**Kick-off: tracked undercarriage for a 1/12 radio-controlled excavator**

Our dealers keep asking for a ready-to-run lower works. Their customers build their own upper bodies, but few can make tracks that last. We will sell a complete crawler undercarriage with travel motors, and without slewing ring, upper body, battery or controller. Plan for 300 a year. Works cost should stay under €1,300, so that a dealer can sell it at about €2,600.

**What it carries.** An upper body of 14 kg, whose centre of gravity may wander 80 mm from the slewing axis on level ground. Slewing rings have an 85 mm bore and up to 110 mm outside diameter; their bolt patterns differ from builder to builder. The seat may be at most 85 mm above the ground. The house floor swings 30 mm above the seat and must not touch the tracks.

**How it moves.** 50 to 80 mm/s on the level, turning on the spot, and up a 25° slope fully laden. It must stay put on that slope with the power off.

**Size.** At most 450 mm long and 330 mm wide, to ride on a model low-loader, and at most 9 kg. Between the tracks, a strip 90 mm wide and 45 mm high must stay clear from end to end.

**Supply.** The upper body provides 12 V through two reversing speed controllers and one 7.5 A fuse. It connects by XT30 plugs at the slewing opening. Two stalled tracks must neither blow the fuse nor break a gearbox.

**Where it works.** Outdoors in wet sand, gravel and mud, but not under water. Stones will get into the tracks and must not break them.

**Service.** Owners have hand tools only. They must be able to take up track wear and change a motor without taking a track off, and to replace a single damaged track shoe.

**Design reasoning**

### What 14 kg and a 25° slope ask for

I budget 6.8 kg for the undercarriage, so the laden weight is 20.8 × 9.81 = 204 N.

- **Climbing:** 204 × sin 25° = 86 N, plus about 19 N of rolling drag: 105 N for both tracks.
- **Turning on the spot:** with 237 mm of track on the ground and friction of 0.7, 204 × 0.7 × 0.237 / 4 = 8.5 N m. Over a 228 mm gauge that is 37 N a track.
- **Rough ground:** half the laden weight may rest on one roller or idler. I take 110 N.
- **Tipping:** the payload may sit 80 mm off centre, so the end rollers must stand further out than that.

### Choices that shape the machine

| Question | Chosen | Rejected, and why |
|---|---|---|
| Motor position | Worm gear motor along each inner wall | In-line motors across the frame: two of 70 mm leave 43 mm of the 183 mm between the walls, not the 90 mm strip. They would also need brakes |
| Seat height | 76 mm, below the track tops | Above the tracks, near 100 mm: breaks the 85 mm limit |
| Track shoe | Shoe, links and bushing in one casting | Shoes bolted to separate links: four screws each make 376 per machine to fit and to lose |
| Track tension | Preloaded spring against an adjustable stop | Rigid screw: a stone has nowhere to go. Free spring: reversing pulls the idler back |
| Frame | Laser-cut sheet, welded | Press tools or castings: too much tooling for 300 a year |

### A seat between two limits

The track tops stand about 96 mm high. With the seat at 76 mm, the house floor clears them by nearly 10 mm. Under the 2 mm deck, a belly plate at 56 mm and two webs close a box 20 mm deep. The payload bends it with 137 × 228 / 4 = 7.8 N m. Over an 18 mm lever that is 430 N in two deck strips of 27 × 2 mm, or 4 MPa. Even several times that, with the payload off centre, would not set the gauges.

Bolt patterns differ, so the deck is sold undrilled. A 3 mm ring under it gives builders 5 mm of steel to drill and tap. The flat land is 112 mm across.

### Track and sprocket

Each side has 47 shoes at 18 mm pitch. Offset links make every shoe alike, so a worn chain can lose one shoe instead of two. A headed 2.5 mm pin with an E-clip lets any hinge open.

The sprocket has 11 teeth and moves the track 198 mm a turn. As 11 and 47 share no factor, every tooth meets every bushing and wear spreads.

### Torque, and a limit on it

| | Needed per track | Available |
|---|---|---|
| 25° slope | 53 N | 2.3 N m / 31.9 mm = 72 N |
| Turn on the spot, with drag | 47 N | 72 N |
| Brief peak | – | 3 N m / 31.9 mm = 94 N |

Stalled, each motor would draw 5 A and make 9.6 N m. Two would blow the fuse, and the gearbox is good for 3 N m. A small board on each motor therefore limits the current to 1.5 A. It costs 0.7 V, which leaves 20.7 rpm, or 68 mm/s.

The gearbox does not carry the chain's pull. A 10 mm drive shaft runs in two sealed 10 × 19 × 5 bearings, and the bell-shaped sprocket reaches back so that its teeth stand between their mid-planes. The shaft's D-socket slides onto the motor shaft.

### Idlers that yield only to stones

At peak torque astern, both runs pull on the idler: 2 × 94 = 188 N. The spring gives 7.8 N/mm and is fitted 33 mm short of its free length, so it holds 257 N. With the stop nut let out by 6 mm it still holds 27 × 7.8 = 211 N. A stone can push the idler back 10 mm, at 335 N, before the fork meets the front plate.

The rod runs on through the rear plate, where a spanner reaches its nut with the track on.

### Rollers and grit

Seven bottom rollers a side, 33.5 mm apart, put the end ones 105.5 mm ahead of the slewing axis and 95.5 mm behind it. Each 5 mm axle carries 55 N at each bearing, 10.7 mm from the wall: 48 MPa. Fingers between the rollers stand 0.7 mm beside the rails to keep the chain in line. All wheel bearings are sealed, and the side frame's top slopes outward by 17° to shed mud.

### Pieces and processes

| Pieces | Material | Process, and what it asks |
|---|---|---|
| Deck, backing ring, webs, walls, covers, plates, steps, rub strips, track guides, drive guards | S235, 1.2 to 3 mm | Laser, bend, weld, powder coat; tabs locate several plates |
| Idler guides | S235 flat | Sawn, milled; grooves masked from paint |
| Shoes, 28,200 a year | Cast steel | Investment casting; walls mostly 1.5 to 2 mm thick, 0.5 mm fillets, reamed bores |
| Track pins | Stainless 304 | Headed, grooved |
| Rollers and their axles, hub washers | 11SMnPb30 | Turned; bearing seats run right through |
| Sprockets, drive shafts | C45 | Turned, milled, broached |
| Idlers, drive housings, hub covers, motor caps | Aluminium 6061-T6 | Turned, anodised |
| Forks | Aluminium 6061-T6 | Milled |
| Motor plates, drive lids | Aluminium 5052-H32 | Laser |
| Spacers, collars | Brass C360 | Turned |
| Recoil springs | Spring steel | Coiled |
| Motor boards | FR4 | Etched |

Gear motors, bearings, rods, standoffs, plugs and screws are bought.

### Leads out of reach of the ground

Two 0.75 mm² leads leave each motor cap through a strain relief and rise straight through a grommet into the belly. A clip holds them there. The XT30 plug measures 10.8 mm across its corners, so it passes the 12 mm grommet and ends at the edge of the opening.

### Assembly and service

1. Weld the centre frame and side frames, join them in a jig, and coat them.
2. Push in each idler, fork, rod and spring, clamp them home, and fit the nut.
3. Fit the bottom rollers from below, then the carrier rollers.
4. Fit the drive housings and sprockets from outside, and the motors from inboard.
5. Lead the plugs up, wind on the chains, and close each with one pin.

A motor comes off inboard once its leads are unplugged, unclipped and drawn out of the belly, and its lid and three standoffs are out; the track stays on. The spare must be sold with board, cap, leads and plug fitted, as these are soldered and glued.

### Check against the brief

| Target | Verdict |
|---|---|
| 14 kg, 80 mm off centre | Met: the nearest tipping line is 95.5 mm away |
| Slewing rings, seat height | Met: 85 mm opening, 112 mm land, 76 mm high |
| House clears tracks | Met: nearly 10 mm |
| 50 to 80 mm/s | Met by calculation: 68 mm/s unloaded, 66 mm/s with 10 N of drag a track |
| 25° slope, turning | Pull is enough (144 N against 105 N); grip and balance on the slope to be tested: friction must reach 0.47, and the laden centre of gravity, over the slewing axis, stay under 95.5 / tan 25° = 205 mm high |
| Holding with power off | To be tested at 43 N × 31.9 mm = 1.4 N m a motor; it relies on the worm, and needs brakes if that creeps |
| 450 × 330 mm | Met: about 408 mm with the nuts let out, 300 mm over the steps |
| 9 kg | To be weighed: 6.8 kg budgeted; 1 kg more would still pass |
| Clear strip | Met: 103 mm wide, at least 53 mm high |
| Stall | 3 A in all against 7.5 A; gearbox limit to be tested: 1.5 A gives 2.9 N m, and the 3 N m is only scaled from a 30 rpm motor. The maker must confirm it, or the current come down |
| Mud and stones | To be tested; the drive guards are open toward the motor, so the gearbox needs a seal if grit gets in |
| Service | Met, if spare motors are sold wired: nut, motor and single shoes are all within reach |
| €1,300 | Not costed: prices for the 94 cast shoes and the turned pieces are needed before release. One-piece shoes, laser-cut sheet and pieces common to both sides serve it |

Weak spots:

- The track hinges run dry and unhardened, so they will wear. Their life isn't shown and stays open: a run in wet sand must settle whether pins and shoes need hardened steel. The nut has 6 mm of travel, of which a new chain's pin play takes 2.4 mm; after that a shoe comes out; recoil is then 7 mm until the nut is let out again.
- The drive guards hang to 13 mm above the ground, beside the clear strip.
- Builders must drill the deck themselves.

design.py (build123d, millimetres) builds the pieces and their assembly, and ends with product, the parts list, where each made piece names the folder of its shop programs. Its other words: bodies: what moves as one, the first standing still; joins: how the copies of a body hold; joints: a tree, each at 0 in the pose drawn; stops: copies that meet at the end of a range; loops: pins that close a linkage; rolls: how it runs on the floor; springs: their two ends; cables: drawn only; order: each copy with the way it comes from, and how far; show: about six seconds of the product at work; along: threaded on before the wire is fixed; carries: the load of its use; yearly: how many are made in a year; spec: the ratings, loads, sizes and flows of such a product; drives: what moves each axis; tools: tool points with their payload. Part 1 of 2:

FILE: design.py
"""Crawler undercarriage of a 1/12 radio-controlled excavator.

x runs across, the idlers point to -y, and the left track is at +x.
Within a side frame, u is the distance outward from the middle of its track.
"""

import math
from functools import cache
from itertools import groupby

from build123d import *


SIDES = {"left": 1, "right": -1}
GAUGE = 228
PAYLOAD_KG = 14  # the upper body
THIN, SHEET, PLATE = 1.5, 2, 3  # the sheet gauges of the frame
BEND_R = 2
CLEAR = {2: 2.4, 2.5: 2.9, 3: 3.4, 4: 4.5, 6: 7}  # clearance holes, by thread
LEAD_IN = 0.3

# Track chain
PITCH, SHOES = 18, 47
SHOE_W, SHOE_L, SHOE_T = 54, 17.2, 1.5
GROUSER_H, GROUSER_ROOT, GROUSER_TIP = 2.3, 1.8, 1.1
GROUSERS, GROUSER_STEP, ROOT_R = 3, 6.5, 0.5
PIN_Z = 8  # pin line over the grouser tips
RAIL = 5  # rail face over the pin line
PLATE_Z = GROUSER_H + SHOE_T - PIN_Z  # the shoe's inner face, from the pin line
RAIL_GAP, LINK_T, LINK_PLAY = 7, 2, 0.3
LINK_R, JOGGLE_YS = 3.6, (1, 4)  # a link is wide for most of its length, where flanges and guides meet it
LIP_R, LIP_T, LIP_ANGLE, LIP_RAMP = 3.8, 1.3, 22, 4.5  # about the pin, so that it clears the next shoe at any fold
LIP_X = 10.5  # the lip stops short of the pins' heads and clips
CHAIN_W = RAIL_GAP + 2 * (2 * LINK_T + LINK_PLAY)
BUSH_D, PIN_D, PIN_BORE = 5, 2.5, 2.6
PIN_HEAD_D, PIN_HEAD_H, PIN_HEAD_R, PIN_PLAY, PIN_TAIL = 4.2, 1, 0.4, 0.4, 1.2
CLIP_GROOVE, CLIP_OD, CLIP_T, CLIP_SLOT = 1.9, 4.5, 0.5, 0.55  # E-clip DIN 6799 1.9
FOLD_IN, FOLD_BACK = 35, 6  # degrees that a track hinge allows

# Sprocket and hub cover
TEETH = 11
PITCH_R = PITCH / 2 / math.sin(math.pi / TEETH)
SPROCKET_Y, SPROCKET_Z = 165, 43
SPROCKET_TURN = -86  # where the first tooth gap stands, from +y toward +z
TIP_R, TOOTH_W, SEAT_R, FLANK = 33.8, 5, 2.65, 30
DRUM_D, DRUM_U = 50, 13
BELL_D, BELL_U, MOUTH_D, MOUTH_U = 39, 10, 44, 5.5
BOSS_D, BOSS_U = 18, 22.5
SPIGOT_D, SPIGOT_H = 33, 1.5
CAP_D, CAP_U, CAP_WALL, CAP_FLANGE, CAP_EDGE = 38, 27.5, 1.5, 12, 1
CAP_SCREWS, CAP_SCREW_R, CAP_TAP = 8, 22, 5

# Wheels
BEARING_D, BEARING_OD, BEARING_W, BEARING_LIP_D, BEARING_LIP, BEARING_RING_D = 5, 10, 4, 11.6, 0.8, 7.4  # MF105-2RS
IDLER_BEARING_D, IDLER_BEARING_OD, IDLER_BEARING_W, IDLER_LIP_D, IDLER_LIP, IDLER_RING_D = 8, 16, 5, 18, 1.1, 10.6  # F688-2RS
PRESS, SLIP = 0.01, 0.01  # outer rings go in with retaining compound, up to their flange or snap ring
SPACER_D, SPACER_BORE, SPACER_TIGHT_BORE, SPACER_FOOT, END_FLOAT = 7, 5.1, 4.97, (9, 2), 0.1
ROLLERS, ROLLER_STEP, MID_Y = 7, 33.5, -5
ROLLER_D, ROLLER_FLANGE_D, ROLLER_W, ROLLER_TREAD_W = 17, 21, 20, 16.4
ROLLER_Z = PIN_Z + RAIL + ROLLER_D / 2
ROLLER_YS = [MID_Y + (k - (ROLLERS - 1) / 2) * ROLLER_STEP for k in range(ROLLERS)]
AXLE_D, AXLE_AF, AXLE_NECK, AXLE_TAP, AXLE_PLAY = 6.5, 7, 1.5, 7.5, 0.1
CARRIER_YS, CARRIER_Z = (-47, 47), 75.5
CARRIER_D, CARRIER_RIB_D, CARRIER_W, RIB_W = 14, 18, 17, 6
CARRIER_BORE, CARRIER_SHORT = 3.1, 0.3
CARRIER_FLOAT = 0.3  # the inboard bearing stops on the axle's shoulder, with its flange this far off the roller
CARRIER_LIFT = 0.7  # a straight link on a carrier roller holds its pins this much higher
IDLER_Y, IDLER_Z = -158, 40
IDLER_D, IDLER_RIB_D, IDLER_W = 51, 57, 15
IDLER_AXLE_D, IDLER_AXLE_L, IDLER_SPACER_D, IDLER_SPACER_BORE, IDLER_SINK = 5, 32, 10.5, 5.05, 6

# Side frame
INSIDE = 19.5  # half the width between the walls
INNER_U, OUTER_U = -INSIDE - PLATE, INSIDE + THIN  # the walls' outer faces
COVER_L = 210
FRONT_Y, REAR_Y = MID_Y - COVER_L / 2 - PLATE, MID_Y + COVER_L / 2 + PLATE
RIDGE_Z, ROOF_Z, ROOF_SLOPE, SKIRT_Z = 71, 70.5, 17, 22
LUG_R = 5
CHAIN_GUARD_L, CHAIN_GUARD_Z, CHAIN_GUARD_SLANT = 38, 11.5, 75
GUARD_SLOT, GUARD_SLOT_Z = (14, 2.5), 15.5
WINDOW, WINDOW_Y, WINDOW_Z = (6, 7), 14, 44.5
POST_W = 13
STRIP_W, STRIP_H, STRIP_Z = 2, 3, 26.5
STEP_L, STEP_OUT, STEP_H, STEP_Y, STEP_Z = 33, 15, 7, 80, 51
ARCH_W, ARCH_Z = 23, 33  # room for the end rollers
SHOULDER_U, SHOULDER_Z, SHOULDER_R = 6, 74, 6
GUIDE_L, GUIDE_H, GUIDE_T, GUIDE_Z0, GUIDE_U, GUIDE_EDGE = 54, 40, 6, 19, 13, 1
GROOVE_U, GUIDE_PLAY = 17, 0.4
TAB_Z, TAB_H, TAB_DEPTH, TAB_PLAY = 62.5, 7, 2.5, 0.3  # tabs set the plates in the inner wall

# Track guides
COMB_T, COMB_TOP, COMB_BOTTOM, NOTCH_W, NOTCH_LEAD = 1.2, 28.5, 19.5, AXLE_AF + 0.2, 1
FINGER_W, FINGER_Z, FINGER_TIP_Z, FINGER_TIP_R = 11, 17, 12, 2  # the tips clear heads and clips where a stone folds the chain up between two rollers
FINGER_U = CHAIN_W / 2 + 0.7

# Tensioner
# The spring holds the rod's nut against the rear plate, so the nut alone sets the chain's sag. It can be let out by 6
# as the pins wear; then a shoe is taken out, and the nut drawn up by 9. Astern, the peak torque puts 188 N on the idler:
# the spring holds that at every setting, and gives only to a stone.
RECOIL = 10
FORK_T, FORK_GAP, FORK_NOSE, FORK_NOSE_R, FORK_THROAT, FORK_CORNER = 12, 20, 12, 5, 29.5, 3.5
FORK_W = 2 * (GROOVE_U - GUIDE_PLAY)
FORK_END = FRONT_Y - IDLER_Y
FORK_BACK = FORK_END - RECOIL
ROD_D, ROD_L, ROD_IN, ROD_TAP = 6, 240, 8, 9.5  # the rod is locked in the fork with high-strength threadlocker
SPRING_OD, SPRING_WIRE, SPRING_COILS, SPRING_FREE, SPRING_FITTED = 12, 2.4, 49, 183, 150  # 7.8 N/mm: 257 N, and 211 N with the nut right out
BULKHEAD_Y = FRONT_Y + SPRING_FITTED

# Centre frame
DECK_Z, DECK_FLAT, DECK_DROP, DECK_BEND_R = 76, 60, 11, 40
DECK_X = GAUGE / 2 + INNER_U
OPENING_D = 85
WAIST_Y, WAIST_R, WAIST_ANGLE, LEG_X, LEG_ANGLE = 69.5, 125, 25, 58, 37
WEB_SETBACK = 1
BELLY_Z, ACCESS_D = 56, 64
BELLY_TAB_Y, BELLY_TAB_L = 85, 12
LIGHTENING_AT, LIGHTENING_D = (60, -45), 46  # a hole in the belly under each front leg
RING_ID, RING_OD = 87, 112

# Worm gear motor 58 x 40, with its 8 mm shaft and four M4 holes on 48 x 30
MOTOR_TILT = 4
GEARBOX_L, GEARBOX_W, GEARBOX_H, GEARBOX_END = 58, 40, 33, 18
GEARBOX_HOLES = [(x, y) for x in (-35, 13) for y in (-15, 15)]
GEARBOX_TAP, GEARBOX_BUSH_D = 6, 13
CAN_D, CAN_L, CAN_EDGE_R, CAN_BOSS_D, CAN_BOSS_H = 31.5, 52, 1.5, 12.6, 2.4
CAN_BACK = GEARBOX_END - GEARBOX_L - CAN_L
TAG_Y, TAG_L, TAG_W, TAG_T = 10.4, 8, 2.8, 0.5
SHAFT_D, SHAFT_FLAT, MOTOR_SHAFT_L, MOTOR_FLAT_L = 8, 7, 15, 12
RPM, TORQUE, PEAK_TORQUE = 22, 2.3, 3  # free speed; steady and brief torque, scaled from the 30 rpm, 1.8 N m size
VOLTS, BOARD_DROP = 12, 0.7

# Final drive
JOURNAL_D, DRIVE_BEARING_OD, DRIVE_BEARING_W, DRIVE_RING_D = 10, 19, 5, 12.9  # 6800-2RS
HOUSING_D, HOUSING_U, FLANGE_D, FLANGE_T, PILOT_D, PILOT_H, PILOT_PLAY = 24, 8.5, 36, 3.3, 23, 1.5, 0.3
RELIEF_D, RELIEF_U = 19.5, -6  # the inner bearing passes it on the way to its seat
HOUSING_SCREW, HOUSING_SCREW_R, HOUSING_SCREWS = 2.5, 15, 4
COLLAR_D, COLLAR_L, COLLAR_BORE = 12.5, 4, JOURNAL_D + 0.1
DRIVE_BEARING_US = (HOUSING_U - 2 * DRIVE_BEARING_W - COLLAR_L, HOUSING_U - DRIVE_BEARING_W)
SNAP_GROOVE, SNAP_T, SNAP_W, SNAP_SLOT = 19.6, 1.2, 1.75, 1.3  # snap ring SB 19
SOCKET_D, SOCKET_U0, SOCKET_U1, SOCKET_DEPTH, SOCKET_PLAY, SOCKET_SINK, CHIP_ROOM = 16, -20.5, -6.5, 12, 0.04, 9.5, 1
KEY_W, KEY_L, KEY_IN_SHAFT, KEY_IN_HUB, KEY_EDGE = 3, 10, 1.8, 1.4, 0.2  # DIN 6885
SHAFT_END_U = BOSS_U - 0.5  # the end screw clamps hub, collars and inner rings against the shaft's shoulder
END_SCREW, END_SCREW_L, END_TAP, HUB_WASHER_D, HUB_WASHER_T = 4, 12, 10, 15, 3

# Motor plate
MOTOR_U = INNER_U - THIN  # the gearbox's face
EAR_R, BUSH_PLAY, HEAD_HOLE = 4, 0.2, 8
STANDOFF_R, STANDOFF_ANGLES, STANDOFF_L, STANDOFF_AF, STANDOFF_STUD, STANDOFF_TAP = 24, (-90, 0, 90), 35, 5.5, 6, 6

# Drive guard
GUARD_R, GUARD_W, GUARD_TAPER, GUARD_LEG, GUARD_LAND = 30, THIN + STANDOFF_L, 9, 38, 1

# Wiring
BOARD_D, BOARD_T, BOARD_HOLE = 30, 1.6, 3.2
PAD_W, PAD_T = 8, 2
BOARD_OFF = CAN_BOSS_H + PAD_T  # the leads' joints, clipped to 1 mm, stay clear of the can's boss
HOOD_D, HOOD_L, HOOD_WALL, HOOD_NOSE, HOOD_SKIRT, HOOD_PLAY, HOOD_ROOM = 34, 14.5, 1.5, 1, 8, 0.1, 30.4  # the motor cap
GRIP_Y, GRIP_HOLE, GRIP_FLATS, GRIP_HEAD, GRIP_HEAD_W, GRIP_HEAD_H, GRIP_TAIL = 6, 8, 7.3, 11, 9.7, 4.8, 7.2  # strain relief bushing
LEAD_D, LEAD_HOLE, LEAD_BEND_R = 2.5, 1.4, 9
LEAD_PADS = [(hand * LEAD_D / 2, GRIP_Y) for hand in (-1, 1)]
GROMMET_AT, GROMMET_HOLE, GROMMET_BORE, GROMMET_OD, GROMMET_LIP = (GAUGE / 2 + MOTOR_U - GEARBOX_H / 2, 45), 16, 12, 21, 2  # the plug passes through it
P_CLIP_AT, P_CLIP_D, P_CLIP_W, P_CLIP_T, P_CLIP_REACH = (49, 54), 5, 10, 1.2, 10.5  # it squeezes the two leads
WASHER_D, WASHER_BORE, WASHER_T = 9, 4.3, 0.8  # ISO 7089 M4
PLUG_AT, PLUG_L, PLUG_W, PLUG_H, PLUG_PINS = (12, -42), 14, 10.2, 5.2, 5  # XT30


def sin(degrees):
    return math.sin(math.radians(degrees))


def cos(degrees):
    return math.cos(math.radians(degrees))


def tan(degrees):
    return math.tan(math.radians(degrees))


def polar(radius, degrees):
    return radius * cos(degrees), radius * sin(degrees)


def outline(corners):
    """A face through the corners (x, y), or (x, y, radius) where one is rounded."""
    area = sum(a[0] * b[1] - b[0] * a[1] for a, b in zip(corners, [*corners[1:], corners[0]]))
    with BuildSketch() as sketch:
        Polygon(*[c[:2] for c in (corners if area > 0 else corners[::-1])], align=None)
        for x, y, radius in (c for c in corners if len(c) == 3):
            fillet(sketch.vertices().sort_by_distance((x, y, 0))[0], radius)
    return sketch.sketch


def bent_section(corners, thickness):
    """The section of a bent sheet. Its middle runs through the corners (x, y, inner radius)."""
    ways = [(Vector(b[:2]) - Vector(a[:2])).normalized() for a, b in zip(corners, corners[1:])]
    faces = {1: [], -1: []}
    for corner, before, after in zip(corners, [ways[0], *ways], [*ways, ways[-1]]):
        mitre = Vector(0, 0, thickness / 2).cross(before + after) / (1 + before.dot(after))
        for hand, points in faces.items():
            point = Vector(corner[:2]) + mitre * hand
            outside = before.cross(after).Z * hand < 0
            points.append((point.X, point.Y, *[radius + thickness * outside for radius in corner[2:]]))
    return outline(faces[1] + faces[-1][::-1])


def broken(profile, size=LEAD_IN):
    """A turned profile (r, z) with a chamfer at each corner that is marked (r, z, True)."""
    points = []
    for before, corner, after in zip([profile[-1], *profile], profile, [*profile[1:], profile[0]]):
        at = Vector(corner[:2])
        ends = [at + (Vector(other[:2]) - at).normalized() * size for other in (before, after)] if len(corner) == 3 else [at]
        points += [(p.X, p.Y) for p in ends]
    return points


# ---------------------------------------------------------------- track


def shoe_section():
    """The first grouser stands at the plate's edge."""
    edge, under, lean = SHOE_L / 2, PLATE_Z - SHOE_T, (GROUSER_ROOT - GROUSER_TIP) / 2
    corners = [(edge, under), (edge, PLATE_Z), (-edge, PLATE_Z)]
    for k in range(GROUSERS):
        y = k * GROUSER_STEP - edge
        corners += [(y, under, *[ROOT_R] * (k > 0)), (y + lean, -PIN_Z), (y + GROUSER_ROOT - lean, -PIN_Z), (y + GROUSER_ROOT, under, ROOT_R)]
    return outline(corners)


def lip_section():
    """The plate's trailing edge rises gently, and passes inside the next shoe."""
    edge = SHOE_L / 2
    tip = [(PITCH / 2 + r * sin(LIP_ANGLE), -r * cos(LIP_ANGLE)) for r in (LIP_R, LIP_R - LIP_T)]
    return outline([(edge - LIP_RAMP, PLATE_Z), (edge, PLATE_Z), (edge, -LIP_R), *tip])


def rail_plan(half_length):
    """Seen from above, each link steps out from its bushing to the next shoe's."""
    narrow, wide = RAIL_GAP / 2, CHAIN_W / 2 - LINK_T
    inner = [(narrow, half_length), (narrow, JOGGLE_YS[1]), (wide, JOGGLE_YS[0]), (wide, -half_length)]
    return outline(inner + [(x + LINK_T, y) for x, y in inner[::-1]])


def make_shoe(bore=PIN_BORE):
    """Shoe, offset links and bushing in one casting. The pins lie at y = -+PITCH / 2, the rails face +z."""
    edge, nose = SHOE_L / 2, PITCH / 2 + LINK_R
    side = [(edge, PLATE_Z), (edge, -LINK_R), (nose, -LINK_R, LINK_R), (nose, RAIL, LINK_R)]
    with BuildPart() as shoe:
        with Locations((0, 0, -PIN_Z)):
            Box(SHOE_W, 2 * nose, PIN_Z + PLATE_Z, align=(Align.CENTER, Align.CENTER, Align.MIN))
        with BuildSketch(Plane.XY.offset(PLATE_Z)):
            add(rail_plan(nose))
            mirror(about=Plane.YZ)
        extrude(amount=RAIL - PLATE_Z, dir=(0, 0, 1))
        with BuildSketch(Plane.YZ):  # the bushing, on a web down to the plate
            with Locations((PITCH / 2, 0)):
                Circle(BUSH_D / 2)
            with Locations(((PITCH - BUSH_D) / 2, PLATE_Z)):
                Rectangle(edge - (PITCH - BUSH_D) / 2, -PLATE_Z, align=Align.MIN)
        extrude(amount=RAIL_GAP / 2, both=True)
        inside = shoe.edges().filter_by(lambda e: e.is_interior)
        fillet(inside - inside.filter_by(Axis.Z).filter_by_position(Axis.Y, *JOGGLE_YS), ROOT_R)
        with BuildSketch(Plane.YZ):
            add(outline(side + [(-y, *rest) for y, *rest in side[::-1]]))
            add(shoe_section())
        extrude(amount=SHOE_W / 2, both=True, mode=Mode.INTERSECT)
        with BuildSketch(Plane.YZ.offset(LIP_X), Plane.YZ.offset(-SHOE_W / 2)):
            add(lip_section())
        extrude(amount=SHOE_W / 2 - LIP_X, dir=(1, 0, 0))
        if bore:
            with Locations((0, -PITCH / 2, 0), (0, PITCH / 2, 0)):
                Cylinder(bore / 2, CHAIN_W, rotation=(0, 90, 0), mode=Mode.SUBTRACT)
    return shoe.part


PIN_GRIP = CHAIN_W + PIN_PLAY
PIN_L = PIN_GRIP + CLIP_SLOT + PIN_TAIL


def make_track_pin():
    with BuildPart() as pin:
        with BuildSketch(Plane.XZ):
            add(outline([(0, PIN_HEAD_H), (PIN_HEAD_D / 2, PIN_HEAD_H, PIN_HEAD_R), (PIN_HEAD_D / 2, 0), (PIN_D / 2, 0), (PIN_D / 2, LEAD_IN - PIN_L), (PIN_D / 2 - LEAD_IN, -PIN_L), (0, -PIN_L)]))
            with Locations((CLIP_GROOVE / 2, -PIN_GRIP)):
                Rectangle(PIN_D, CLIP_SLOT, align=(Align.MIN, Align.MAX), mode=Mode.SUBTRACT)
        revolve(axis=Axis.Z)
    return pin.part


def make_e_clip():
    with BuildPart() as clip:
        with BuildSketch():
            Circle(CLIP_OD / 2)
            Circle(CLIP_GROOVE / 2, mode=Mode.SUBTRACT)
            Rectangle(CLIP_OD, 0.85 * CLIP_GROOVE, align=(Align.MIN, Align.CENTER), mode=Mode.SUBTRACT)
        extrude(amount=CLIP_T)
    return clip.part


# ---------------------------------------------------------------- wheels

SEAT_D, IDLER_SEAT_D = BEARING_OD - PRESS, IDLER_BEARING_OD - PRESS
ROLLER_END = INSIDE - AXLE_PLAY
ROLLER_SHOULDER = ROLLER_W / 2 + BEARING_LIP + END_FLOAT
CARRIER_END = CARRIER_W / 2 + BEARING_LIP
IDLER_END = IDLER_W / 2 + IDLER_LIP
IDLER_SPACER_H = FORK_GAP / 2 - IDLER_END - END_FLOAT


def wheel_profile(seat_d, width, end_d, middle_d, middle_w):
    """Half the section of a wheel with a bearing seat right through; its middle band is a rib or a tread."""
    half, band, rib = width / 2, middle_w / 2, middle_d > end_d
    edge = [(seat_d / 2, half, True), (end_d / 2, half, True), (end_d / 2, band, *[True] * (not rib)), (middle_d / 2, band, *[True] * rib)]
    return broken(edge + [(r, -z, *mark) for r, z, *mark in edge[::-1]])


def turned(profile):
    with BuildPart() as piece:
        with BuildSketch(Plane.XZ):
            add(outline(profile))
        revolve(axis=Axis.Z)
    return piece.part


def make_bottom_roller():
    return turned(wheel_profile(SEAT_D, ROLLER_W, ROLLER_FLANGE_D, ROLLER_D, ROLLER_TREAD_W))


def make_carrier_roller():
    return turned(wheel_profile(SEAT_D, CARRIER_W, CARRIER_D, CARRIER_RIB_D, RIB_W))


def make_idler():
    return turned(wheel_profile(IDLER_SEAT_D, IDLER_W, IDLER_D, IDLER_RIB_D, RIB_W))


def sleeve(outside, bore, length, edge=0):
    with BuildPart() as tube:
        with BuildSketch():
            Circle(outside / 2)
            if bore:
                Circle(bore / 2, mode=Mode.SUBTRACT)
        extrude(amount=length)
        if edge:
            chamfer(tube.edges().filter_by(GeomType.CIRCLE).group_by(SortBy.RADIUS)[-1], edge)
    return tube.part


def spacer_profile(bore, outside, length, flange=(), spigot=False):
    """Half the section of a brass sleeve. It may stand on a flange (diameter, height); a spigot has a lead-in outside too."""
    foot = [(flange[0] / 2, 0), (flange[0] / 2, flange[1]), (outside / 2, flange[1])] if flange else [(outside / 2, 0)]
    return broken([(bore / 2, 0, True), *foot, (outside / 2, length, *[True] * spigot), (bore / 2, length, True)])


ROLLER_SPACER_PROFILE = spacer_profile(SPACER_TIGHT_BORE, SPACER_D, ROLLER_END - ROLLER_SHOULDER)
CARRIER_SPACER_PROFILE = spacer_profile(SPACER_BORE, SPACER_D, INSIDE - CARRIER_END - CARRIER_FLOAT, SPACER_FOOT)
IDLER_SPACER_PROFILE = spacer_profile(IDLER_SPACER_BORE, IDLER_BEARING_D + PRESS / 2, IDLER_SPACER_H + IDLER_BEARING_W, (IDLER_SPACER_D, IDLER_SPACER_H), spigot=True)


def make_roller_spacer():
    """Pressed on flush with the axle's end, it makes one unit of roller and axle."""
    return turned(ROLLER_SPACER_PROFILE)


def make_carrier_spacer():
    """The screw clamps it between the bearing and the post, on which its foot stands."""
    return turned(CARRIER_SPACER_PROFILE)


def make_idler_spacer():
    """Pressed into the loose bearing's inner ring (k5), it goes into the idler with that, and into the fork with the idler."""
    return turned(IDLER_SPACER_PROFILE)


JOURNAL_R = (BEARING_D - SLIP) / 2
CARRIER_SHOULDERS = (BEARING_W - CARRIER_END - CARRIER_FLOAT, CARRIER_END - BEARING_W)
CARRIER_AXLE_ENDS = (CARRIER_SHORT - INSIDE, CARRIER_END - CARRIER_SHORT)
CARRIER_AXLE_PROFILE = broken([
    (CARRIER_BORE / 2, CARRIER_AXLE_ENDS[0]), (JOURNAL_R, CARRIER_AXLE_ENDS[0], True), (JOURNAL_R, CARRIER_SHOULDERS[0]), (AXLE_D / 2, CARRIER_SHOULDERS[0]),
    (AXLE_D / 2, CARRIER_SHOULDERS[1]), (JOURNAL_R, CARRIER_SHOULDERS[1]), (JOURNAL_R, CARRIER_AXLE_ENDS[1], True), (CARRIER_BORE / 2, CARRIER_AXLE_ENDS[1])])


def make_carrier_axle():
    """Its shoulders part the inner rings; its ends stop short, so that the screw clamps the rings and the spacer."""
    return turned(CARRIER_AXLE_PROFILE)


def make_idler_axle():
    """A dowel in h8: it slides through fork and spacers, and the guides shut it in."""
    return sleeve(IDLER_AXLE_D, 0, IDLER_AXLE_L, LEAD_IN)


AXLE_CORNER_R = AXLE_AF / 2 / cos(30)
ROLLER_AXLE_PROFILE = [
    (0, -ROLLER_END), (AXLE_D / 2, -ROLLER_END), (AXLE_CORNER_R + 0.1, AXLE_CORNER_R + 0.1 - AXLE_D / 2 - ROLLER_END), (AXLE_CORNER_R + 0.1, -ROLLER_SHOULDER - AXLE_NECK),
    (AXLE_D / 2, -ROLLER_SHOULDER - AXLE_NECK), (AXLE_D / 2, -ROLLER_SHOULDER), (JOURNAL_R, -ROLLER_SHOULDER), (JOURNAL_R, ROLLER_END - LEAD_IN), (JOURNAL_R - LEAD_IN, ROLLER_END), (0, ROLLER_END)]


def make_roller_axle():
    """Its hexagon head lies in a notch of the track guide, so that it can't turn with its screws."""
    with BuildPart() as axle:
        with BuildSketch(Plane.XZ):
            add(outline(ROLLER_AXLE_PROFILE))
        revolve(axis=Axis.Z)
        with BuildSketch():
            RegularPolygon(AXLE_CORNER_R, 6)
        extrude(amount=ROLLER_END, both=True, mode=Mode.INTERSECT)
        with Locations(Plane.XY.offset(ROLLER_END), Plane.YX.offset(ROLLER_END)):
            CounterSinkHole(3 / 2, CLEAR[3] / 2, AXLE_TAP, 90)  # M3
    return axle.part


def flanged_ring(ring_d, outside, width, lip_d, lip):
    """An outer ring with its seals. The flange stands on z = 0, and the seat lies below it."""
    bore, low = ring_d / 2 + 0.05, lip - width
    return turned([(bore, low), (outside / 2, low), (outside / 2, 0), (lip_d / 2, 0), (lip_d / 2, lip), (bore, lip)])


def inner_ring(outside, bore, width):
    return turned(broken([(bore / 2, 0, True), (outside / 2, 0), (outside / 2, width), (bore / 2, width, True)], 0.2))


def make_wheel_bearing_outer():
    return flanged_ring(BEARING_RING_D, BEARING_OD, BEARING_W, BEARING_LIP_D, BEARING_LIP)


def make_wheel_bearing_inner():
    return inner_ring(BEARING_RING_D, BEARING_D, BEARING_W)


def make_idler_bearing_outer():
    return flanged_ring(IDLER_RING_D, IDLER_BEARING_OD, IDLER_BEARING_W, IDLER_LIP_D, IDLER_LIP)


def make_idler_bearing_inner():
    return inner_ring(IDLER_RING_D, IDLER_BEARING_D, IDLER_BEARING_W)


# ---------------------------------------------------------------- tensioner


def fork_outline():
    half = [(FORK_GAP / 2, FORK_THROAT, FORK_CORNER), (FORK_GAP / 2, -FORK_NOSE), (FORK_W / 2, -FORK_NOSE), (FORK_W / 2, FORK_BACK), (FORK_T / 2, FORK_BACK, FORK_CORNER), (FORK_T / 2, FORK_END)]
    return outline(half + [(-x, *rest) for x, *rest in half[::-1]])


def make_fork():
    """The idler's axis is x; the tail that carries the rod points to +y."""
    with BuildPart() as fork:
        with BuildSketch():
            add(fork_outline())
        extrude(amount=FORK_T / 2, both=True)
        fillet(fork.edges().filter_by(Axis.X).group_by(Axis.Y)[0], FORK_NOSE_R)
        with Locations(Plane.YZ.offset(FORK_W / 2), Plane.ZY.offset(FORK_W / 2)):
            CounterSinkHole(IDLER_AXLE_D / 2, IDLER_SINK / 2, FORK_W / 2, 90)
        with Locations(Plane.ZX.offset(FORK_END)):
            Hole(ROD_D / 2, ROD_TAP)  # M6
    return fork.part


def make_recoil_spring():
    return sleeve(SPRING_OD, SPRING_OD - 2 * SPRING_WIRE, SPRING_FITTED)


def make_idler_guide():
    """x is u. The fork slides in the groove."""
    with BuildPart() as guide:
        with BuildSketch(Plane.XZ) as section:
            with Locations((GUIDE_U, GUIDE_Z0)):
                Rectangle(GUIDE_T, GUIDE_H, align=Align.MIN)
            chamfer(section.vertices().group_by(Axis.X)[-1], GUIDE_EDGE)
            with Locations((0, IDLER_Z)):
                Rectangle(2 * GROOVE_U, FORK_T + GUIDE_PLAY, mode=Mode.SUBTRACT)
        extrude(amount=GUIDE_L / 2, both=True)
    return guide.part


# ---------------------------------------------------------------- side frame


def roof_z(u):
    """The height of the side frame's sloping top."""
    return ROOF_Z - (u + INSIDE) * tan(ROOF_SLOPE)


def guard_outline(radius):
    """The drop shape round the gearbox, about the sprocket's axis, in the motor's direction."""
    top = Vector(polar(radius, 90 + GUARD_TAPER))
    end = top - Vector(polar(GUARD_LEG, GUARD_TAPER))
    with BuildSketch() as drop:
        with BuildLine():
            ThreePointArc((top.X, -top.Y), (radius, 0), top)
            Polyline(top, end, (end.X, -end.Y), (top.X, -top.Y))
        make_face()
    return drop.sketch


def wall_outline(top):
    """A side wall about the middle roller: a lug at each roller, and the chain guard."""
    rollers = [(y - MID_Y, ROLLER_Z) for y in ROLLER_YS]
    with BuildSketch() as wall:
        with Locations((0, SKIRT_Z)):
            Rectangle(COVER_L, top - SKIRT_Z, align=(Align.CENTER, Align.MIN))
        with Locations(*rollers):
            Circle(LUG_R)
        with Locations((0, (SKIRT_Z + CHAIN_GUARD_Z) / 2)):
            Trapezoid(CHAIN_GUARD_L, SKIRT_Z - CHAIN_GUARD_Z, CHAIN_GUARD_SLANT, rotation=180)
        Rectangle(COVER_L, 2 * top, mode=Mode.INTERSECT)
        with Locations(*rollers):
            Circle(CLEAR[3] / 2, mode=Mode.SUBTRACT)
    return wall.sketch


DRIVE_PLACE = Location((SPROCKET_Y, SPROCKET_Z), MOTOR_TILT)
HOUSING_HOLES = [polar(HOUSING_SCREW_R, k * 360 / HOUSING_SCREWS) for k in range(HOUSING_SCREWS)]
STANDOFFS = [polar(STANDOFF_R, a) for a in STANDOFF_ANGLES]
LID_HOLES = STANDOFFS[:2]  # the lid only leans on the top one
WALL_THREADS = [*((at, HOUSING_SCREW) for at in HOUSING_HOLES), *((at, 3) for at in STANDOFFS)]


def make_inner_wall():
    """One plate carries the rollers, the carrier posts and the final drive."""
    with BuildPart() as wall:
        with BuildSketch(Plane.YZ):
            with Locations((MID_Y, 0)):
                add(wall_outline(RIDGE_Z))
            with Locations((FRONT_Y, GUIDE_Z0)):
                Rectangle(PLATE + 1, RIDGE_Z - GUIDE_Z0, align=Align.MIN)
            add(outline([(REAR_Y - PLATE, SKIRT_Z), (SPROCKET_Y, SPROCKET_Z - GUARD_R), (SPROCKET_Y, RIDGE_Z), (REAR_Y - PLATE, RIDGE_Z)]))
            with Locations(*[(y, CARRIER_Z) for y in CARRIER_YS]):
                Circle(POST_W / 2)
                Rectangle(POST_W, POST_W, align=(Align.CENTER, Align.MAX))
                Circle(CLEAR[3] / 2, mode=Mode.SUBTRACT)
            with Locations((BULKHEAD_Y + PLATE / 2, TAB_Z), (REAR_Y - PLATE / 2, TAB_Z)):
                Rectangle(PLATE + TAB_PLAY, TAB_H + TAB_PLAY, mode=Mode.SUBTRACT)
            with Locations((-BELLY_TAB_Y, BELLY_Z), (BELLY_TAB_Y, BELLY_Z)):
                Rectangle(BELLY_TAB_L + TAB_PLAY, PLATE, align=(Align.CENTER, Align.MIN), mode=Mode.SUBTRACT)
            with Locations(DRIVE_PLACE):
                add(guard_outline(GUARD_R + GUARD_LAND))
                Circle((PILOT_D + PILOT_PLAY) / 2, mode=Mode.SUBTRACT)
                with Locations(*GEARBOX_HOLES):
                    Circle(HEAD_HOLE / 2, mode=Mode.SUBTRACT)  # room for the motor screws' heads
                for at, d in WALL_THREADS:
                    with Locations(at):
                        Circle(d / 2, mode=Mode.SUBTRACT)  # tapped
        extrude(amount=PLATE / 2, both=True, dir=(1, 0, 0))
    return wall.part


COVER_PATH = [(u, roof_z(u) - THIN / 2 / cos(ROOF_SLOPE), *bend) for u, *bend in ((THIN / 2 * sin(ROOF_SLOPE) - INSIDE,), (INSIDE + THIN / 2, BEND_R))] + [(INSIDE + THIN / 2, 0)]


def cover_outline(top):
    with BuildSketch() as side:
        add(wall_outline(top))
        with Locations((-WINDOW_Y, WINDOW_Z), (WINDOW_Y, WINDOW_Z)):
            Rectangle(*WINDOW, mode=Mode.SUBTRACT)
        with Locations((0, GUARD_SLOT_Z)):
            SlotOverall(*GUARD_SLOT, mode=Mode.SUBTRACT)
    return side.sketch


def make_outer_cover():
    """The sloping top, which sheds mud, and the outer wall. x is u."""
    with BuildPart() as cover:
        with BuildSketch(Plane.XZ):
            add(bent_section(COVER_PATH, THIN))
        extrude(amount=COVER_L / 2, both=True)
        with BuildSketch(Plane.YZ):
            add(cover_outline(RIDGE_Z + 1))
        extrude(amount=2 * OUTER_U, both=True, mode=Mode.INTERSECT)
    return cover.part


COMB_L = (ROLLERS - 1) * ROLLER_STEP + NOTCH_W
COMB_PATH = [(INSIDE - COMB_T / 2, COMB_TOP), (INSIDE - COMB_T / 2, FINGER_Z, COMB_T), (FINGER_U + COMB_T / 2, FINGER_Z, COMB_T), (FINGER_U + COMB_T / 2, FINGER_TIP_Z)]


def comb_outline(tip_z):
    """A notch with a roof for each roller's axle, and a finger between each two rollers."""
    apex, half = ROLLER_Z + AXLE_CORNER_R, NOTCH_W / 2
    flank = [(half, apex - half * tan(30)), (half, COMB_BOTTOM + NOTCH_LEAD), (half + NOTCH_LEAD, COMB_BOTTOM)]
    finger = [(FINGER_W / 2, COMB_BOTTOM), (FINGER_W / 2, tip_z, FINGER_TIP_R)]
    with BuildSketch() as comb:
        with Locations((0, COMB_BOTTOM)):
            Rectangle(COMB_L, COMB_TOP - COMB_BOTTOM, align=(Align.CENTER, Align.MIN))
        with GridLocations(ROLLER_STEP, 0, ROLLERS, 1):
            add(outline([(0, apex), *flank, *[(-y, z) for y, z in flank[::-1]]]), mode=Mode.SUBTRACT)
        with GridLocations(ROLLER_STEP, 0, ROLLERS - 1, 1):
            add(outline([*finger, *[(-y, *rest) for y, *rest in finger[::-1]]]))
    return comb.sketch


def make_track_guide():
    """One lies inside each wall. It seats the rollers' axles, and its fingers keep the rails between the flanges. x is u."""
    with BuildPart() as guide:
        with BuildSketch(Plane.XZ):
            add(bent_section(COMB_PATH, COMB_T))
        extrude(amount=COMB_L / 2, both=True)
        with BuildSketch(Plane.YZ):
            add(comb_outline(FINGER_TIP_Z))
        extrude(amount=2 * INSIDE, both=True, mode=Mode.INTERSECT)
    return guide.part


WALL_TAB = [(-INSIDE - u, TAB_Z + way * TAB_H / 2) for u, way in ((0, -1), (TAB_DEPTH, -1), (TAB_DEPTH, 1), (0, 1))]


def end_plate(top, arch_z, rod_hole=False):
    arch = [(ARCH_W / 2, GUIDE_Z0), (ARCH_W / 2, arch_z, 1.5)]
    with BuildPart() as plate:
        with BuildSketch(Plane.XZ):
            add(outline([(-INSIDE, GUIDE_Z0), *top, (OUTER_U, roof_z(OUTER_U), BEND_R + THIN), (OUTER_U, GUIDE_Z0), *arch, *[(-u, *rest) for u, *rest in arch[::-1]]]))
            if rod_hole:
                with Locations((0, IDLER_Z)):
                    Circle(CLEAR[ROD_D] / 2, mode=Mode.SUBTRACT)
        extrude(amount=PLATE / 2, both=True)
    return plate.part


def make_front_plate():
    """It carries the idler guides, and stops the fork at the end of its recoil."""
    return end_plate([(-INSIDE, ROOF_Z)], IDLER_Z + SPRING_OD / 2 + 1.5)


def make_rear_plate():
    """The tension nut bears on it, where a spanner reaches in between the chain's runs."""
    return end_plate([*WALL_TAB, (-INSIDE, SHOULDER_Z), (SHOULDER_U, SHOULDER_Z, SHOULDER_R), (SHOULDER_U, roof_z(SHOULDER_U), 1)], ARCH_Z, rod_hole=True)


def make_bulkhead():
    """The recoil spring's seat."""
    under = THIN / cos(ROOF_SLOPE)
    with BuildPart() as bulkhead:
        with BuildSketch(Plane.XZ):
            add(outline([(-INSIDE, ARCH_Z), (INSIDE, ARCH_Z), (INSIDE, roof_z(INSIDE) - under, BEND_R + 1), (-INSIDE, ROOF_Z - under), *WALL_TAB[::-1]]))
            with Locations((0, IDLER_Z)):
                Circle(CLEAR[ROD_D] / 2, mode=Mode.SUBTRACT)
        extrude(amount=PLATE / 2, both=True)
    return bulkhead.part


STEP_PATH = [(x, hand * (STEP_L - SHEET) / 2, *bend) for x, hand, *bend in ((0, -1), (STEP_OUT - SHEET / 2, -1, BEND_R), (STEP_OUT - SHEET / 2, 1, BEND_R), (0, 1))]


def make_step():
    with BuildPart() as step:
        with BuildSketch():
            add(bent_section(STEP_PATH, SHEET))
        extrude(amount=STEP_H / 2, both=True)
    return step.part


def make_rub_strip():
    with BuildPart() as strip:
        Box(STRIP_W, COVER_L, STRIP_H)
    return strip.part


def make_drive_guard():
    """A rolled band round the gearbox, open toward the motor."""
    with BuildPart() as guard:
        with BuildSketch():
            add(guard_outline(GUARD_R))
            add(guard_outline(GUARD_R - THIN), mode=Mode.SUBTRACT)
            mouth = Vector(polar(GUARD_R - THIN, 90 + GUARD_TAPER)) - Vector(polar(GUARD_LEG, GUARD_TAPER))
            lip = mouth + Vector(polar(THIN, 90 + GUARD_TAPER))
            add(outline([(mouth.X, mouth.Y), (lip.X, lip.Y), (lip.X, -lip.Y), (mouth.X, -mouth.Y)]), mode=Mode.SUBTRACT)
        extrude(amount=GUARD_W / 2, both=True)
    return guard.part


def make_motor_plate():
    """It stays on the gearbox. The lid's standoffs clamp its ears to the wall, so the motor comes off inboard with the track on."""
    with BuildPart() as plate:
        with BuildSketch():
            add(gearbox_outline())
            for angle in STANDOFF_ANGLES:
                with Locations(polar(STANDOFF_R / 2, angle)):
                    SlotCenterToCenter(STANDOFF_R, 2 * EAR_R, rotation=angle)
            Circle((GEARBOX_BUSH_D + BUSH_PLAY) / 2, mode=Mode.SUBTRACT)
            for places, d in ((GEARBOX_HOLES, 4), (STANDOFFS, 3)):
                with Locations(*places):
                    Circle(CLEAR[d] / 2, mode=Mode.SUBTRACT)
        extrude(amount=THIN)
    return plate.part


def make_drive_lid():
    with BuildPart() as lid:
        with BuildSketch():
            add(guard_outline(GUARD_R))
            with Locations(*LID_HOLES):
                Circle(CLEAR[3] / 2, mode=Mode.SUBTRACT)
        extrude(amount=THIN / 2, both=True)
    return lid.part


# ---------------------------------------------------------------- centre frame

DECK_END = DECK_X - SHEET / 2 * sin(DECK_DROP)
DECK_PATH = [(x, DECK_Z - SHEET / 2 - (abs(x) - DECK_FLAT) * tan(DECK_DROP), *bend) for x, *bend in ((-DECK_END,), (-DECK_FLAT, DECK_BEND_R), (DECK_FLAT, DECK_BEND_R), (DECK_END,))]


def waist(setback, end):
    """The rear edge of the X-shaped centre frame, or a line so far inside it: (y of the apex, knee, leg's end)."""
    apex = WAIST_Y - WAIST_R * (1 / cos(WAIST_ANGLE) - 1)
    knee = Vector(LEG_X, apex + LEG_X * tan(WAIST_ANGLE)) + Vector(polar(setback / cos((LEG_ANGLE - WAIST_ANGLE) / 2), (LEG_ANGLE + WAIST_ANGLE) / 2 - 90))
    return apex - setback / cos(WAIST_ANGLE), (knee.X, knee.Y), (end, knee.Y + (end - knee.X) * tan(LEG_ANGLE))


def centre_outline(half_width, stretch=0):
    """stretch: what a leg gains in width when it lies flat."""
    apex, knee, end = waist(0, half_width)
    end = (end[0] + stretch, end[1])
    rear = [end, knee, (0, apex, WAIST_R), (-knee[0], knee[1]), (-end[0], end[1])]
    return outline(rear + [(-x, -y, *radius) for x, y, *radius in rear])


def make_deck():
    """It is sold plain: slewing ring and slip ring come with the upper body, whose builder drills the deck to suit them."""
    with BuildPart() as deck:
        with BuildSketch(Plane.XZ):
            add(bent_section(DECK_PATH, SHEET))
        extrude(amount=COVER_L, both=True)
        with BuildSketch():
            add(centre_outline(DECK_X + 1))
            Circle(OPENING_D / 2, mode=Mode.SUBTRACT)
        extrude(amount=2 * DECK_Z, mode=Mode.INTERSECT)
    return deck.part


def make_backing_ring():
    return sleeve(RING_OD, RING_ID, PLATE)


def make_belly_plate():
    with BuildPart() as belly:
        with BuildSketch():
            add(centre_outline(DECK_X))
            with GridLocations(2 * DECK_X, 2 * BELLY_TAB_Y, 2, 2):
                Rectangle(2 * TAB_DEPTH, BELLY_TAB_L)
            Circle(ACCESS_D / 2, mode=Mode.SUBTRACT)
            for (x, y), d in ((GROMMET_AT, GROMMET_HOLE), (P_CLIP_AT, CLEAR[4]), (LIGHTENING_AT, LIGHTENING_D)):
                with Locations((x, y), (-x, y)):
                    Circle(d / 2, mode=Mode.SUBTRACT)
        extrude(amount=THIN)
    return belly.part


def web_path():
    apex, knee, end = waist(WEB_SETBACK + THIN / 2, DECK_X - THIN / 2 * sin(LEG_ANGLE))
    return [(-end[0], end[1]), (-knee[0], knee[1], BEND_R), (0, apex, WAIST_R + WEB_SETBACK), (*knee, BEND_R), end]


def make_cross_web():
    """It closes the box between deck and belly plate, from leg to leg."""
    under, flat = DECK_Z - SHEET, DECK_FLAT - SHEET / 2 * tan(DECK_DROP / 2)
    low = under - (DECK_X + 1 - flat) * tan(DECK_DROP)
    with BuildPart() as web:
        with BuildSketch(Plane.XY.offset(BELLY_Z + THIN)):
            add(bent_section(web_path(), THIN))
        extrude(amount=DECK_Z - BELLY_Z, dir=(0, 0, 1))
        with BuildSketch(Plane.XZ):
            add(outline([(-DECK_X - 1, 0), (DECK_X + 1, 0), (DECK_X + 1, low), (flat, under, DECK_BEND_R), (-flat, under, DECK_BEND_R), (-DECK_X - 1, low)]))
        extrude(amount=COVER_L, both=True, mode=Mode.INTERSECT)
    return web.part


# ---------------------------------------------------------------- final drive (z is u)


def tooth_gap():
    """The room for one bushing, about its middle; +x is outward."""
    touch = Vector(polar(SEAT_R, 90 + FLANK))
    far = touch + Vector(polar(PITCH / 3, FLANK))
    with BuildSketch() as gap:
        with BuildLine():
            ThreePointArc(touch, (-SEAT_R, 0), (touch.X, -touch.Y))
            Polyline((touch.X, -touch.Y), (far.X, -far.Y), far, touch)
        make_face()
    return gap.sketch


CAP_HOLES = [polar(CAP_SCREW_R, (k + 0.5) * 360 / CAP_SCREWS) for k in range(CAP_SCREWS)]
SPROCKET_PROFILE = broken([
    (JOURNAL_D / 2, BOSS_U, True), (BOSS_D / 2, BOSS_U, True), (BOSS_D / 2, DRUM_U + SPIGOT_H), (SPIGOT_D / 2, DRUM_U + SPIGOT_H, True), (SPIGOT_D / 2, DRUM_U),
    (DRUM_D / 2, DRUM_U, True), (DRUM_D / 2, TOOTH_W / 2), (TIP_R, TOOTH_W / 2, True), (TIP_R, -TOOTH_W / 2, True),
    (MOUTH_D / 2, -TOOTH_W / 2, True), (MOUTH_D / 2, MOUTH_U), (BELL_D / 2, MOUTH_U, True), (BELL_D / 2, BELL_U), (JOURNAL_D / 2, BELL_U, True)])


def make_sprocket():
    """A bell that reaches back over the drive housing, so that the teeth stand over the bearings."""
    with BuildPart() as sprocket:
        with BuildSketch(Plane.XZ):
            add(outline(SPROCKET_PROFILE))
        revolve(axis=Axis.Z)
        with BuildSketch():
            with PolarLocations(PITCH_R, TEETH):
                add(tooth_gap())
        extrude(amount=TOOTH_W, both=True, mode=Mode.SUBTRACT)
        with Locations(*[(x, y, DRUM_U) for x, y in CAP_HOLES]):
            Cylinder(2 / 2, CAP_TAP, align=(Align.CENTER, Align.CENTER, Align.MAX), mode=Mode.SUBTRACT)  # M2
        with BuildSketch(Plane.XY.offset(BELL_U)):
            Rectangle(JOURNAL_D / 2 + KEY_IN_HUB, KEY_W, align=(Align.MIN, Align.CENTER))  # keyway
        extrude(amount=BOSS_U - BELL_U, mode=Mode.SUBTRACT)
    return sprocket.part


CAP_BORE = SPIGOT_D + 0.1
CAP_PROFILE = broken([
    (0, CAP_U), (CAP_D / 2 - CAP_EDGE, CAP_U), (CAP_D / 2, CAP_U - CAP_EDGE), (CAP_D / 2, DRUM_U + CAP_FLANGE), (DRUM_D / 2, DRUM_U + CAP_FLANGE, True), (DRUM_D / 2, DRUM_U),
    (CAP_BORE / 2, DRUM_U, True), (CAP_BORE / 2, CAP_U - CAP_WALL), (0, CAP_U - CAP_WALL)])


def make_hub_cover():
    with BuildPart() as cover:
        with BuildSketch(Plane.XZ):
            add(outline(CAP_PROFILE))
        revolve(axis=Axis.Z)
        with Locations(*[(x, y, DRUM_U + CAP_FLANGE) for x, y in CAP_HOLES]):
            Hole(CLEAR[2] / 2, CAP_FLANGE)
    return cover.part


HOUSING_BORE = DRIVE_BEARING_OD - PRESS
SNAP_US = (DRIVE_BEARING_US[0] + DRIVE_BEARING_W, DRIVE_BEARING_US[1] - SNAP_T)
HOUSING_PROFILE = broken([
    (HOUSING_BORE / 2, HOUSING_U, True), (HOUSING_D / 2, HOUSING_U, True), (HOUSING_D / 2, FLANGE_T - INSIDE), (FLANGE_D / 2, FLANGE_T - INSIDE, True), (FLANGE_D / 2, -INSIDE, True),
    (PILOT_D / 2, -INSIDE), (PILOT_D / 2, -INSIDE - PILOT_H, True), (RELIEF_D / 2, -INSIDE - PILOT_H, True), (RELIEF_D / 2, RELIEF_U), (HOUSING_BORE / 2, RELIEF_U, True)])


def make_drive_housing():
    """It shuts the coupling in. Two snap rings in the through bore are the bearings' shoulders."""
    with BuildPart() as housing:
        with BuildSketch(Plane.XZ):
            add(outline(HOUSING_PROFILE))
            with Locations(*[(0, u + SNAP_T / 2) for u in SNAP_US]):
                Rectangle(SNAP_GROOVE, SNAP_SLOT, mode=Mode.SUBTRACT)
        revolve(axis=Axis.Z)
        with Locations(*[(*at, FLANGE_T - INSIDE) for at in HOUSING_HOLES]):
            Hole(CLEAR[HOUSING_SCREW] / 2, FLANGE_T)
    return housing.part


SOCKET_R, SOCKET_FLAT = (SHAFT_D + SOCKET_PLAY) / 2, SHAFT_FLAT - (SHAFT_D - SOCKET_PLAY) / 2
SOCKET_PILOT_X = (SHAFT_FLAT - SHAFT_D) / 2  # the largest round hole that lies within the D
KEY_X = JOURNAL_D / 2 - KEY_IN_SHAFT
SHAFT_PROFILE = broken([
    (0, SHAFT_END_U), ((JOURNAL_D - SLIP) / 2, SHAFT_END_U, True), ((JOURNAL_D - SLIP) / 2, DRIVE_BEARING_US[0]), (COLLAR_D / 2, DRIVE_BEARING_US[0]), (COLLAR_D / 2, SOCKET_U1),
    (SOCKET_D / 2, SOCKET_U1, True), (SOCKET_D / 2, SOCKET_U0, True), (0, SOCKET_U0)])


def make_drive_shaft():
    """Its D-shaped socket slides onto the gear motor's 8 mm shaft with its flat of 7; a key drives the sprocket."""
    with BuildPart() as shaft:
        with BuildSketch(Plane.XZ):
            add(outline(SHAFT_PROFILE))
        revolve(axis=Axis.Z)
        with Locations((0, 0, SHAFT_END_U)):
            Hole(END_SCREW / 2, END_TAP)  # M4
        with Locations(Plane((SOCKET_PILOT_X, 0, SOCKET_U0), z_dir=(0, 0, -1))):
            CounterSinkHole(SHAFT_FLAT / 2, SOCKET_SINK / 2, SOCKET_DEPTH + CHIP_ROOM, 90)
        with BuildSketch(Plane.XY.offset(SOCKET_U0)):
            Circle(SOCKET_R)
            with Locations((SOCKET_FLAT, 0)):
                Rectangle(SHAFT_D, SHAFT_D, align=(Align.MIN, Align.CENTER), mode=Mode.SUBTRACT)
        extrude(amount=SOCKET_DEPTH, mode=Mode.SUBTRACT)
        with BuildSketch(Plane.YZ.offset(KEY_X)):
            with Locations((0, SHAFT_END_U)):
                SlotCenterToCenter(2 * KEY_L, KEY_W, rotation=90)
        extrude(amount=KEY_W, mode=Mode.SUBTRACT)
    return shaft.part

def make_key():
    with BuildPart() as key:
        Box(KEY_L, KEY_W, KEY_W, align=(Align.CENTER, Align.CENTER, Align.MIN))
        chamfer(key.edges(), KEY_EDGE)
    return key.part


SHAFT_COLLAR_PROFILE = spacer_profile(COLLAR_BORE, COLLAR_D, COLLAR_L)
HUB_COLLAR_PROFILE = spacer_profile(COLLAR_BORE, COLLAR_D, BELL_U - HOUSING_U)
SUNK_HEAD_D = 2.24 * END_SCREW  # ISO 10642


def make_shaft_collar():
    return turned(SHAFT_COLLAR_PROFILE)


def make_hub_collar():
    return turned(HUB_COLLAR_PROFILE)


def make_hub_washer():
    with BuildPart() as washer:
        Cylinder(HUB_WASHER_D / 2, HUB_WASHER_T, align=(Align.CENTER, Align.CENTER, Align.MIN))
        chamfer(washer.edges().group_by(Axis.Z)[-1], LEAD_IN)
        with Locations((0, 0, HUB_WASHER_T)):
            CounterSinkHole(CLEAR[END_SCREW] / 2, SUNK_HEAD_D / 2, HUB_WASHER_T, 90)
    return washer.part


def make_drive_bearing_outer():
    return sleeve(DRIVE_BEARING_OD, DRIVE_RING_D + 0.1, DRIVE_BEARING_W, LEAD_IN)


def make_drive_bearing_inner():
    return inner_ring(DRIVE_RING_D, JOURNAL_D, DRIVE_BEARING_W)


def make_snap_ring():
    with BuildPart() as ring:
        with BuildSketch():
            Circle(SNAP_GROOVE / 2)
            Circle(SNAP_GROOVE / 2 - SNAP_W, mode=Mode.SUBTRACT)
            Rectangle(4, SNAP_GROOVE, align=(Align.CENTER, Align.MAX), mode=Mode.SUBTRACT)
        extrude(amount=SNAP_T)
    return ring.part


# ---------------------------------------------------------------- gear motor (its face is z = 0, the can lies at -x)


def gearbox_outline():
    with BuildSketch() as face:
        with Locations((GEARBOX_END - GEARBOX_L / 2, 0)):
            RectangleRounded(GEARBOX_L, GEARBOX_W, 3)
    return face.sketch


def make_gearbox():
    with BuildPart() as gearbox:
        with BuildSketch():
            add(gearbox_outline())
        extrude(amount=-GEARBOX_H)
        Cylinder(GEARBOX_BUSH_D / 2, 2)
        Hole(SHAFT_D / 2 + 0.05)
        with Locations(*GEARBOX_HOLES):
            Hole(4 / 2, GEARBOX_TAP)
    return gearbox.part


def make_motor_can():
    with BuildPart() as can:
        with BuildSketch(Plane.YZ.offset(CAN_BACK)):
            with Locations((0, -GEARBOX_H / 2)):
                Circle(CAN_D / 2)
        extrude(amount=CAN_L)
        fillet(can.faces().sort_by(Axis.X)[0].edges(), CAN_EDGE_R)
        with Locations((CAN_BACK - CAN_BOSS_H / 2, 0, -GEARBOX_H / 2)):
            Cylinder(CAN_BOSS_D / 2, CAN_BOSS_H, rotation=(0, 90, 0))
    return can.part


def make_motor_tags():
    with BuildPart() as tags:
        with Locations(*[(CAN_BACK - TAG_L / 2, y, -GEARBOX_H / 2) for y in (-TAG_Y, TAG_Y)]):
            Box(TAG_L, TAG_T, TAG_W)
    return tags.part


def make_motor_shaft():
    with BuildPart() as shaft:
        with Locations((0, 0, (MOTOR_SHAFT_L - GEARBOX_H) / 2)):
            Cylinder(SHAFT_D / 2, MOTOR_SHAFT_L + GEARBOX_H)
        chamfer(shaft.edges().filter_by(GeomType.CIRCLE), 0.4)
        with Locations((SHAFT_FLAT, 0, MOTOR_SHAFT_L - MOTOR_FLAT_L / 2)):
            Box(SHAFT_D, SHAFT_D, MOTOR_FLAT_L, mode=Mode.SUBTRACT)
    return shaft.part


# ---------------------------------------------------------------- wiring


def make_motor_board():
    """It sits on the motor's tags, with the current limiter, its surge clamp and the suppression capacitor."""
    with BuildPart() as board:
        with BuildSketch():
            Circle(BOARD_D / 2)
            with Locations((0, -TAG_Y), (0, TAG_Y)):
                Circle(BOARD_HOLE / 2, mode=Mode.SUBTRACT)
            with Locations(*LEAD_PADS):
                Circle(LEAD_HOLE / 2, mode=Mode.SUBTRACT)
        extrude(amount=BOARD_T)
    return board.part


def make_thermal_pad():
    """The board is pressed onto it and soldered. It keeps the copper off the can's boss, and passes the limiter's heat to it."""
    with BuildPart() as pad:
        Box(PAD_W, PAD_W, PAD_T, align=(Align.CENTER, Align.CENTER, Align.MIN))
    return pad.part


HOOD_BORE = CAN_D + HOOD_PLAY
HOOD_SEAT = CAN_D / 2 - CAN_EDGE_R * (2 - 2 * cos(45))  # r + z of the cone that stops on the can's rounded edge
HOOD_PROFILE = broken([
    (0, HOOD_L), (HOOD_D / 2 - HOOD_NOSE, HOOD_L), (HOOD_D / 2, HOOD_L - HOOD_NOSE), (HOOD_D / 2, -HOOD_SKIRT), (HOOD_BORE / 2, -HOOD_SKIRT, True),
    (HOOD_BORE / 2, HOOD_SEAT - HOOD_BORE / 2), (HOOD_ROOM / 2, HOOD_SEAT - HOOD_ROOM / 2), (HOOD_ROOM / 2, HOOD_L - HOOD_WALL), (0, HOOD_L - HOOD_WALL)])


def double_d(d, flats):
    with BuildSketch() as hole:
        Circle(d / 2)
        Rectangle(d, flats, mode=Mode.INTERSECT)
    return hole.sketch


def make_motor_cap():
    """Set on the can with silicone adhesive, it shuts in board, tags and brush end, and takes the leads' pull. The can ends at z = 0."""
    with BuildPart() as cap:
        with BuildSketch(Plane.XZ):
            add(outline(HOOD_PROFILE))
        revolve(axis=Axis.Z)
        with BuildSketch(Plane.XY.offset(HOOD_L)):
            with Locations((0, GRIP_Y)):
                add(double_d(GRIP_HOLE, GRIP_FLATS))
        extrude(amount=-HOOD_WALL, mode=Mode.SUBTRACT)
    return cap.part


def make_strain_relief():
    """Two hinged halves close on the leads, and snap in behind the wall, which lies from z = 0 down."""
    neck = HOOD_WALL + 0.1
    with BuildPart() as bushing:
        with BuildSketch(Plane.XZ):
            add(outline([(0, 0), (GRIP_HOLE / 2 - 0.1, 0), (GRIP_HOLE / 2 - 0.1, -neck), (GRIP_HOLE / 2 + 0.5, -neck), (GRIP_HOLE / 2 - 0.9, -GRIP_TAIL), (0, -GRIP_TAIL)]))
        revolve(axis=Axis.Z)
        Box(GRIP_HEAD, GRIP_FLATS - 0.2, 2 * GRIP_TAIL, mode=Mode.INTERSECT)
        with BuildSketch():
            add(double_d(GRIP_HEAD, GRIP_HEAD_W))
        extrude(amount=GRIP_HEAD_H)
        fillet(bushing.faces().sort_by(Axis.Z)[-1].edges(), 0.8)
        with BuildSketch():
            SlotCenterToCenter(LEAD_D, LEAD_D + 0.1)
        extrude(amount=GRIP_TAIL, both=True, mode=Mode.SUBTRACT)
        Box(GRIP_HEAD, 0.3, GRIP_TAIL, align=(Align.CENTER, Align.CENTER, Align.MAX), mode=Mode.SUBTRACT)
    return bushing.part


def make_grommet():
    """The sheet lies from z = 0 down."""
    with BuildPart() as grommet:
        with Locations((0, 0, GROMMET_LIP / 2), (0, 0, -THIN - GROMMET_LIP / 2)):
            Cylinder(GROMMET_OD / 2, GROMMET_LIP)
        fillet(grommet.edges(), 0.4 * GROMMET_LIP)
        with Locations((0, 0, -THIN / 2)):
            Cylinder(GROMMET_HOLE / 2, THIN)
            Cylinder(GROMMET_BORE / 2, THIN + 2 * GROMMET_LIP, mode=Mode.SUBTRACT)
        fillet(grommet.edges().filter_by(GeomType.CIRCLE).filter_by(lambda e: abs(e.radius - GROMMET_BORE / 2) < 0.01), 0.2 * GROMMET_LIP)
    return grommet.part


def make_p_clip():
    """The screw's axis is z; the leads run along x, at -y."""
    loop = P_CLIP_D / 2 + P_CLIP_T
    with BuildPart() as clip:
        with BuildSketch(Plane.YZ):
            with Locations((-P_CLIP_REACH, 0)):
                Rectangle(P_CLIP_REACH + P_CLIP_W / 2, 2 * P_CLIP_T, align=Align.MIN)
            with Locations((-P_CLIP_REACH, loop)):
                Circle(loop)
                Circle(P_CLIP_D / 2, mode=Mode.SUBTRACT)
        extrude(amount=P_CLIP_W / 2, both=True)
        Hole(CLEAR[4] / 2)
    return clip.part


def make_plug():
    """XT30 plug, keyed by one round side. The leads enter at +x."""
    with BuildPart() as plug:
        with BuildSketch(Plane.YZ):
            add(outline([(-PLUG_W / 2, 0), (PLUG_W / 2, 0, 2), (PLUG_W / 2, PLUG_H, 2), (-PLUG_W / 2, PLUG_H)]))
        extrude(amount=PLUG_L / 2, both=True)
        with BuildSketch(Plane.YZ.offset(-PLUG_L / 2)):
            with Locations((0, PLUG_H / 2)):
                RectangleRounded(PLUG_W - 1.6, PLUG_H - 1.6, 1.2)
                with GridLocations(PLUG_PINS, 0, 2, 1):
                    Circle(1, mode=Mode.SUBTRACT)
        extrude(amount=PLUG_L / 2 - 1, mode=Mode.SUBTRACT)
    return plug.part


# ---------------------------------------------------------------- standard fasteners

CAP_HEADS = {2: (3.8, 1.5), 2.5: (4.5, 2)}  # ISO 4762: head, key
BUTTON_HEADS = {3: (5.7, 1.65, 2), 4: (7.6, 2.2, 2.5)}  # ISO 7380: head, height, key
